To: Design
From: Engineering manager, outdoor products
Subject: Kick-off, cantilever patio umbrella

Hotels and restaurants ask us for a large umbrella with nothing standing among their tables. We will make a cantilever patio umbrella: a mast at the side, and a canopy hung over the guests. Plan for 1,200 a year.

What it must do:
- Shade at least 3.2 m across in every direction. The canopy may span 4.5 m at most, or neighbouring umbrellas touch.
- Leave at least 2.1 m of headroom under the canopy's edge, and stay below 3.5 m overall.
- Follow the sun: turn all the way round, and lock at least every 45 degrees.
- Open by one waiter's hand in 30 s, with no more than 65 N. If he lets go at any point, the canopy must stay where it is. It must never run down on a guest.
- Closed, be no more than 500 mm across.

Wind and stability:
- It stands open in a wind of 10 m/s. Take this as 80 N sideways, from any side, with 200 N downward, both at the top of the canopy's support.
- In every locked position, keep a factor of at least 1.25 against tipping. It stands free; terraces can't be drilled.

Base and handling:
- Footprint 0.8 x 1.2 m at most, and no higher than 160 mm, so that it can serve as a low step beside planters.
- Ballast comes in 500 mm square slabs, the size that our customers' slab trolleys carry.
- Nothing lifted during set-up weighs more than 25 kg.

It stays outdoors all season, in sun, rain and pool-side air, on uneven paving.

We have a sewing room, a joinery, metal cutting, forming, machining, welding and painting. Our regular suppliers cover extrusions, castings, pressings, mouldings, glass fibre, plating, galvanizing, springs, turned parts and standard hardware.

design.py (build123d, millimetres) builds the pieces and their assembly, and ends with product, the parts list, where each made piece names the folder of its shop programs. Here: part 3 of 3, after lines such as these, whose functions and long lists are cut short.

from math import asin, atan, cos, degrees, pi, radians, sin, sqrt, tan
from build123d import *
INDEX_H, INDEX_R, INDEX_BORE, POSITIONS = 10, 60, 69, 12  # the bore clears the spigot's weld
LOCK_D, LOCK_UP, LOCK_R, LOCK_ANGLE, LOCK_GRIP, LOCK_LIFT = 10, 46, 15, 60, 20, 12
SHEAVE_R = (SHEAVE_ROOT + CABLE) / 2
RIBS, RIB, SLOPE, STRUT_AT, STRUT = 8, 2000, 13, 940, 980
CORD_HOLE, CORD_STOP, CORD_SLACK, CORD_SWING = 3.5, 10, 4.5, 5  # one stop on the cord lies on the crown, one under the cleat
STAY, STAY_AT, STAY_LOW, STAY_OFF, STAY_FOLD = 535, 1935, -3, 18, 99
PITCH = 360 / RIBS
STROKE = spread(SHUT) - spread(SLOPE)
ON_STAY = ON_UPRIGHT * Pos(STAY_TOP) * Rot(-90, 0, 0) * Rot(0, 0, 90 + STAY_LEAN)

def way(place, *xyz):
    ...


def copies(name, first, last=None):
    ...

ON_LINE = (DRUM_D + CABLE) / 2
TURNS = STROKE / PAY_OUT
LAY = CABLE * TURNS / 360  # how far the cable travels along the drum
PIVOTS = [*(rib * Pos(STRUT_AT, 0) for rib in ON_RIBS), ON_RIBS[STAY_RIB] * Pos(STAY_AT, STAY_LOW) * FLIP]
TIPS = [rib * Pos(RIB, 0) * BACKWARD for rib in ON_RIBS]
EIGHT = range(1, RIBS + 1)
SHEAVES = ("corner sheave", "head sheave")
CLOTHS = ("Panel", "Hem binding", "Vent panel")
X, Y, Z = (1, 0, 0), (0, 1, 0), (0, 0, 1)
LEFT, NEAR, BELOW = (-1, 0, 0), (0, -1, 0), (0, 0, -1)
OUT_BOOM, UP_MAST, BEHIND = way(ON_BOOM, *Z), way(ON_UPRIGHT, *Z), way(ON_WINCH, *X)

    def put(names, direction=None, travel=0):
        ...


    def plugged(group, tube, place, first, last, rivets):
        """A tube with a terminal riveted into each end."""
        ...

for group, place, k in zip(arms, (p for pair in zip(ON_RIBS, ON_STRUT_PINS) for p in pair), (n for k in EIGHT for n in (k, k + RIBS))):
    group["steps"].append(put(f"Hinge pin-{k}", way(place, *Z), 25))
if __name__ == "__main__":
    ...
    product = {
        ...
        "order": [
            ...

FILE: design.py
            {"group": "canopy", "steps": [
                put("Centre tube-1"), put("Spreader-1", BELOW, 240), put("Stop collar-1", BELOW, 120),
                put(["Collar screw-1", "Collar screw-3"], Y, 15), put(["Collar screw-2", "Collar screw-4"], NEAR, 15), put("Cone-1", BELOW, 20),
                put("Cone pin-1", Y, 8), put("Cone pin-2", NEAR, 8), put("Hub collar-1", Z, 220), put("Runner-1", BELOW, 115),
                *(put(f"@rib {k}", Z, 40) for k in EIGHT),
                put("Crown-1", Z, 160), put(copies("Hub screw", 4), Z, 20), put("Crown bolt-1", Y, 60), put("Crown nut-1", NEAR, 15),
                put("Cord stop-2", Z, 15),  # with the cord
                *(put(f"@strut {k}") | {"path": [(0, 0, -3), way(Rot(0, 0, (k - 1) * PITCH), 50, 0, -10)]} for k in EIGHT),
                put("Runner cup-1", BELOW, 55), put(copies("Hub screw", 5, 8), BELOW, 20), put(copies("Pivot spacer", RIBS), Z, 30),
                *(step for k, place in zip(EIGHT, PIVOTS) for step in (put(f"Pivot bolt-{k}", way(place, *Z), 60), put(f"Lock nut-{k}", way(place, *BELOW), 15))),
                {"group": "cloth", "steps": [put(copies("Rib tape", RIBS)), *(put(f"{name}-{k}", Z, 10) for name in CLOTHS for k in EIGHT),
                                             put("Closing strap-1", Z, 10), *(put(f"Grommet-{k}", way(place, *Y), 10) for k, place in zip(EIGHT, TIPS))]},
                put("@cloth", Z, 150), *(put(f"Cover screw-{k}", way(place, *Y), 20) for k, place in zip(EIGHT, TIPS)),
                put(copies("Rib strap", RIBS)) | {"in_place": "tied"},
                put("Crown seal-1", Z, 140),
                {"group": "head", "steps": [
                    {"group": "head cap", "steps": [put("Head cap-1"), put("Sheave-2", BELOW, 40), put("Sheave sleeve-1", Y, 35)]},
                    put("Head-1"), put("@head cap", Z, 45), put("Sheave bolt-1", Y, 60)]},
                put("@head", Z, 90), put(copies("Head bolt", 2), NEAR, 70), put(copies("Lock nut", 10, 11), Y, 15)]},
            put("@canopy", OUT_BOOM, 110), put(copies("Cuff screw", 2), Y, 20),
            put("Cable stop-1", BELOW, 10), put("Ferrule-1", BELOW, 15), put(["Cord stop-1", "Cord knob-1"], BELOW, 10),  # with the cable and the cord
            plugged("stabilizer", "Stabilizer-1", ON_STAY, "Round terminal-9", "Round terminal-10", (33, 34)),
            put("Rib sleeve-1", Y, 25), put("@stabilizer", (1, 0, -0.2), 60), put("Friction washer-1", BELOW, 40),
            put("Pivot bolt-9", NEAR, 60), put("Pivot washer-1", Y, 15), put("Lock nut-9", Y, 15), put("Pull pin-1", Y, 40),
            {"group": "crank", "steps": [put("Crank-1"), put("Grip-1", Y, 85), put("Grip washer-1", Y, 5), put("Grip screw-1", Y, 15)]},
            put("@crank", Y, 20),
        ],
        "show": [
            {"move": {"pull pin": 40, "knob": CORD_SWING}, "seconds": 0.3},
            {"move": {"stabilizer": STAY_FOLD}, "seconds": 0.5},
            {"move": {"winch": TURNS, "guide": -LAY} | dict.fromkeys(SHEAVES, -degrees(STROKE / SHEAVE_R)), "seconds": 1.9},
            {"move": {"winch": 0, "guide": 0, "ratchet": TURNS} | dict.fromkeys(SHEAVES, 0), "seconds": 1.9},
            {"move": {"stabilizer": 0, "knob": 0}, "seconds": 0.4},
            {"move": {"pull pin": 0, "lock pin": LOCK_LIFT}, "seconds": 0.3},
            {"move": {"turn": 360 / POSITIONS}, "seconds": 0.9},
            {"move": {"lock pin": 0}, "seconds": 0.2},
        ],
        # Wind of 10 m/s: drag, and down-force at a coefficient of 0.3. Both act on the cloth under the head
        "carries": [{"on": ["Head-1"], "newtons": 215, "way": (80, 0, -200)}],
        "spec": {
            "size": [None, 4000, 3100],
            "work": [{"drive": "winch", "by": "arm", "out": "lift", "travel": 1350, "newtons": 400}],
            "loads": [{"joint": "winch", "newton_metres": 600 * ON_LINE / 1000}],  # the brake's rating: 600 N in the cable
        },
    }
